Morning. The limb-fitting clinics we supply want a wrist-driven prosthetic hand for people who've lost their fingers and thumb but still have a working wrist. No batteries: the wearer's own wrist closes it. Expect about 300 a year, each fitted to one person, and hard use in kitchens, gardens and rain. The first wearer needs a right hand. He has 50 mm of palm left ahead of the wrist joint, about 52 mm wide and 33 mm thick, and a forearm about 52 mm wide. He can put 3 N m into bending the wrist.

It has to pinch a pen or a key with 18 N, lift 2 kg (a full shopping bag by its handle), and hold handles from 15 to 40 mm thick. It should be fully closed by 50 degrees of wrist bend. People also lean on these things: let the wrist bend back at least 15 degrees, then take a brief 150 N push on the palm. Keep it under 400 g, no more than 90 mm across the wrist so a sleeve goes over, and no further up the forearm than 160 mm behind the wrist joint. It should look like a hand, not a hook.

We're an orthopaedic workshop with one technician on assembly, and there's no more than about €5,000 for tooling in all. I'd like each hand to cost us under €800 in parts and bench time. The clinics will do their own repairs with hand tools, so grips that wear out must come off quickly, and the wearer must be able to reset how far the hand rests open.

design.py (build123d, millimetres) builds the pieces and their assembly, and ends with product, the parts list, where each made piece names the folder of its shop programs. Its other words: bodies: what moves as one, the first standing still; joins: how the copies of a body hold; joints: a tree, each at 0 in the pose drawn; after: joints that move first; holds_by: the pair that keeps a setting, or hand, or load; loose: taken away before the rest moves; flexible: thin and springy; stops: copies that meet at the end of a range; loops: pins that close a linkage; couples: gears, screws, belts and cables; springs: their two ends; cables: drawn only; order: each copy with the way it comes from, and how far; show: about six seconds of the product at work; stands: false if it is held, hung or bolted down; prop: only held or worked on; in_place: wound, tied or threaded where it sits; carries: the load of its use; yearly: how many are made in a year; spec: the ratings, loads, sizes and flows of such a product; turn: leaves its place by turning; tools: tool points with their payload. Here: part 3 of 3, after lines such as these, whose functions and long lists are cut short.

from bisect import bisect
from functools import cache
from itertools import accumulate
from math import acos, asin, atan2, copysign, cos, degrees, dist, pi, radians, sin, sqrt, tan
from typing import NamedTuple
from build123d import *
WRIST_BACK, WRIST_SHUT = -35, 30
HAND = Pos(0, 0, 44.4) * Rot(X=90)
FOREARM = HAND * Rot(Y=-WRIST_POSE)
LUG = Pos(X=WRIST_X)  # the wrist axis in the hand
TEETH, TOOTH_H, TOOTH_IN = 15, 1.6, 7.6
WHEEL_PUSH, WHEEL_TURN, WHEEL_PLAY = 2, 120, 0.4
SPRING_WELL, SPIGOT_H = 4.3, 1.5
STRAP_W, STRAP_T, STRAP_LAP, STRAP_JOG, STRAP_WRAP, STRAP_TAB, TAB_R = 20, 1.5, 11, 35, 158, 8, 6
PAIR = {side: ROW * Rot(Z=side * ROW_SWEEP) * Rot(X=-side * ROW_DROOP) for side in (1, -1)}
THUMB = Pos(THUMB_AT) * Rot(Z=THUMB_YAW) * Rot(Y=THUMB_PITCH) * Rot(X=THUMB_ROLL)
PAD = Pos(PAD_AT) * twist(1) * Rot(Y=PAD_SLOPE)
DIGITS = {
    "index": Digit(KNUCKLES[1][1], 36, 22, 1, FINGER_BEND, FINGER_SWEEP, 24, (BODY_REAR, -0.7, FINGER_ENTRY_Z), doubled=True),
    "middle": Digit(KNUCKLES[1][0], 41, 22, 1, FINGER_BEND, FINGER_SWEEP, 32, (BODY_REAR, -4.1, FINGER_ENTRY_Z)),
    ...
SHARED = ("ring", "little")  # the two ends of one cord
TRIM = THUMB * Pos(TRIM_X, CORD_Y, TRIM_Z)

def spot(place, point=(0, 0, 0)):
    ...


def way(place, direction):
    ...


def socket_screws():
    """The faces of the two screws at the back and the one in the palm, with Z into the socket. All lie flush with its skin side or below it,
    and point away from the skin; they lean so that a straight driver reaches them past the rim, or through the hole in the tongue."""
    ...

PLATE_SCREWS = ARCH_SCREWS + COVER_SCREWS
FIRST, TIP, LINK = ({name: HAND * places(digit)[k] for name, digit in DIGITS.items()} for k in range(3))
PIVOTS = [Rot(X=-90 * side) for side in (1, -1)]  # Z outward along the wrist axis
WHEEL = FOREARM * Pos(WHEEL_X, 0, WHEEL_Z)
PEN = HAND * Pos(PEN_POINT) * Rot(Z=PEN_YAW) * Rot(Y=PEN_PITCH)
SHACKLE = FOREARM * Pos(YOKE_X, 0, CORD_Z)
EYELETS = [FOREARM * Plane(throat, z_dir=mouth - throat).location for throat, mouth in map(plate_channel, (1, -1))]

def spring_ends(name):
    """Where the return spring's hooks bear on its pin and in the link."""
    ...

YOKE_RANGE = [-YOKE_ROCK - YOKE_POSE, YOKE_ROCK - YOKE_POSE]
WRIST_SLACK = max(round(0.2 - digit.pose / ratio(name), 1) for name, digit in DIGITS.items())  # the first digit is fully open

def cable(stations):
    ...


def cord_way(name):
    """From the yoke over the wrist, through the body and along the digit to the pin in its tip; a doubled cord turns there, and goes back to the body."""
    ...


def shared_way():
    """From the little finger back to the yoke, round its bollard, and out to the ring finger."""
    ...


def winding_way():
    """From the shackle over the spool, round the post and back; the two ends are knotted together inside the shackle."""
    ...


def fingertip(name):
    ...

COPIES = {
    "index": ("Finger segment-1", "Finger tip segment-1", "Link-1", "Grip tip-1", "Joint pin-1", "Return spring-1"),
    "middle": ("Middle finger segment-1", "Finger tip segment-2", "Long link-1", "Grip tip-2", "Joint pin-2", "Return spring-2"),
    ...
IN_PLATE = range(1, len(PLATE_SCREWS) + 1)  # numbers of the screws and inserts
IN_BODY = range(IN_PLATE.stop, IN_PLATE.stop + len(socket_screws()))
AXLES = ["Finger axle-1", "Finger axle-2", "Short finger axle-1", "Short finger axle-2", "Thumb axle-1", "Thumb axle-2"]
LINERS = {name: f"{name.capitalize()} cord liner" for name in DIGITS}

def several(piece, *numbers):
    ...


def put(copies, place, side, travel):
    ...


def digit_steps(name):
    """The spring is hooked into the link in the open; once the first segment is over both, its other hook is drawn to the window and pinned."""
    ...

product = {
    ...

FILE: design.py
    "stops": [
        {"joint": "wrist", "at": WRIST_SHUT, "between": ["Grip tip-1", "Grip tip-4"]},
        {"joint": "wrist", "at": WRIST_BACK, "between": ["Arch-1", "Hand body-1"]},
        *({"joint": "tensioner.turn", "at": side * WHEEL_TURN, "between": ["Yoke shackle-1", "Forearm plate-1"]} for side in (1, -1)),
        *({"joint": "yoke", "at": end, "between": ["Cord yoke-1", "Forearm plate-1"]} for end in YOKE_RANGE),
        {"joint": "tensioner.slide", "at": -WHEEL_PUSH, "between": ["Tension wheel-1", "Tensioner cover-1"]},
    ],
    "springs": [
        *({"copy": COPIES[name][-1], "from": [f"{name} first", spring_ends(name)[0]], "to": [f"{name} link", spring_ends(name)[1]]} for name in DIGITS),
        {"copy": "Lock spring-1", "from": ["forearm", spot(WHEEL, (0, 0, -WHEEL_PUSH))], "to": ["wheel", spot(WHEEL, (0, 0, SPRING_WELL))]},
    ],
    # No supply, motor, sensor or board: the wearer's wrist is the only drive. The cords are braided polyethylene line.
    "cables": [*(cable(cord_way(name)) for name in DIGITS if name not in SHARED), cable(shared_way()), cable(winding_way())],

    # Wheel, shackle and yoke are strung on the bench, and go in with their cords. Once the wrist is joined the cords are threaded and tied off,
    # with figure-eight knots and melted tails; the grip tips follow, and the thumb is set by its adjuster. The cords have no steps of their own
    "order": [
        *map(digit_steps, DIGITS),
        {"group": "hand", "steps": [
            {"put": ["Hand body-1"]},
            *(put(f"Insert-{k}", HAND * place, (0, 0, 1), 8) for k, place in zip(IN_BODY, socket_screws())),
            *(put(copy, HAND * TRIM, (0, 0, 1), 18) for copy in ("Adjuster insert-1", "Cord adjuster-1")),
            {"put": [f"{piece}-1" for piece in LINERS.values()], "in_place": "threaded"},
            *(put(f"Wrist bush-{k}", HAND * side, (0, 0, 1), 8) for k, side in enumerate(PIVOTS, 1)),
            *(put(f"@{name}", FIRST[name], (1, 0, 0), 25) for name in DIGITS),
            put(AXLES[:2], HAND * PAIR[1], (0, 1, 0), 45),
            put(AXLES[2:4], HAND * PAIR[-1], (0, -1, 0), 45),
            put(AXLES[4:], HAND * THUMB, (0, -1, 0), 25),
            put("Inner socket-1", HAND, (-1, 0, 0), 70),
            *(put(f"Screw-{k}", HAND * place, (0, 0, 1), 8) for k, place in zip(IN_BODY, socket_screws())),
            put("Palm pad-1", HAND * PAD, (0, 0, -1), 8),
        ]},
        {"group": "yoke", "steps": [{"put": ["Yoke shackle-1"]}, put("Cord yoke-1", SHACKLE, (1, 0, 0), 20), put("Yoke pin-1", SHACKLE, (0, 0, 1), 10)]},
        {"put": ["Forearm plate-1"]},
        *(put(f"Cord eyelet-{k}", place, (0, 0, 1), 10) for k, place in enumerate(EYELETS, 1)),
        *(put(f"Insert-{k}", FOREARM * place, (0, 0, 1), 10) for k, place in zip(IN_PLATE, PLATE_SCREWS)),
        *(put(copy, WHEEL, (0, 0, -1), 25) for copy in ("Tension wheel-1", "@yoke", "Lock spring-1", "Tensioner cover-1", "Arch-1")),
        *(put(f"Screw-{k}", FOREARM * place, (0, 0, 1), 10) for k, place in zip(IN_PLATE, PLATE_SCREWS)),
        put("@hand", HAND, (1, 0, 0), 30),
        put(several("Wrist shim", 1, 2), HAND, (-1, 0, -2), 15),
        *(put(f"Wrist sleeve-{k}", FOREARM * side, (0, 0, -1), 14) for k, side in enumerate(PIVOTS, 1)),
        *(put(f"{piece}-{k}", FOREARM * side, (0, 0, 1), 15) for piece in ("Wrist journal", "Wrist screw, thread lock") for k, side in enumerate(PIVOTS, 1)),
        *(put(COPIES[name][3], TIP[name], (1, 0, 0), 11) for name in DIGITS),
        *(put(copy, FOREARM, (0, 0, -1), 20) for copy in ("Plate liner-1", "Arch liner-1")),
        {"put": several("Strap", 1, 2), "in_place": "threaded"},
        put(several("Hook tape", 1, 2), FOREARM, (-1, 0, 0), STRAP_W + 2),
        put("Cuff pad-1", FOREARM, (-1, 0, 0), 100),
        put("Cuff pad-2", FOREARM, (-1, 0, 0), 60),
        put(several("Strap keeper", 1, 2), FOREARM, (0, -1, 0), 10),
        put("Key-1", WHEEL, (0, 0, 1), 15),
        put("Pen-1", PEN, (1, 0, 0), 115),
    ],
    "show": [
        {"move": {"pen": 115}, "seconds": 0.6},
        {"move": {"wrist": WRIST_SLACK}, "seconds": 0.9},
        {"move": {"wrist": WRIST_SHUT, "yoke": YOKE_RANGE[0]}, "seconds": 1.2},
        {"move": {"wrist": WRIST_SLACK, "yoke": 0}, "seconds": 1},
        {"move": {"tensioner.slide": -WHEEL_PUSH}, "seconds": 0.2},
        {"move": {"tensioner.turn": -2 * 360 / TEETH}, "seconds": 0.4},
        {"move": {"tensioner.turn": 0}, "seconds": 0.4},
        {"move": {"tensioner.slide": 0}, "seconds": 0.2},
        {"move": {"wrist": WRIST_SHUT, "yoke": YOKE_RANGE[0]}, "seconds": 1.1},
        {"move": {"wrist": 0, "yoke": 0}, "seconds": 0.7},
        {"move": {"pen": 0}, "seconds": 0.6},
    ],
    "stands": False,
    "tools": [{"on": "Grip tip-1", "at": fingertip("index"), "payload_kg": 2}],
    "carries": [{"on": [COPIES[name][1] for name in ("index", "middle", "ring", "little")], "newtons": 20, "way": way(HAND, (1, 0, 0))}],
    "spec": {
        "grams": 323,
        "loads": [*({"on": COPIES[name][1], "newtons": 18, "way": way(TIP[name], (0, 0, 1)), "at": fingertip(name)} for name in ("index", "thumb")),
                  {"on": "Arch-1", "newtons": 145, "way": way(FOREARM, (-1, 0, 0.13)), "at": (HAND * LUG).position},
                  {"on": "Hand body-1", "newtons": 150, "way": way(HAND * PAD, (0, 0, 1)), "at": (HAND * PAD).position}],  # pushing off a table
    },
}
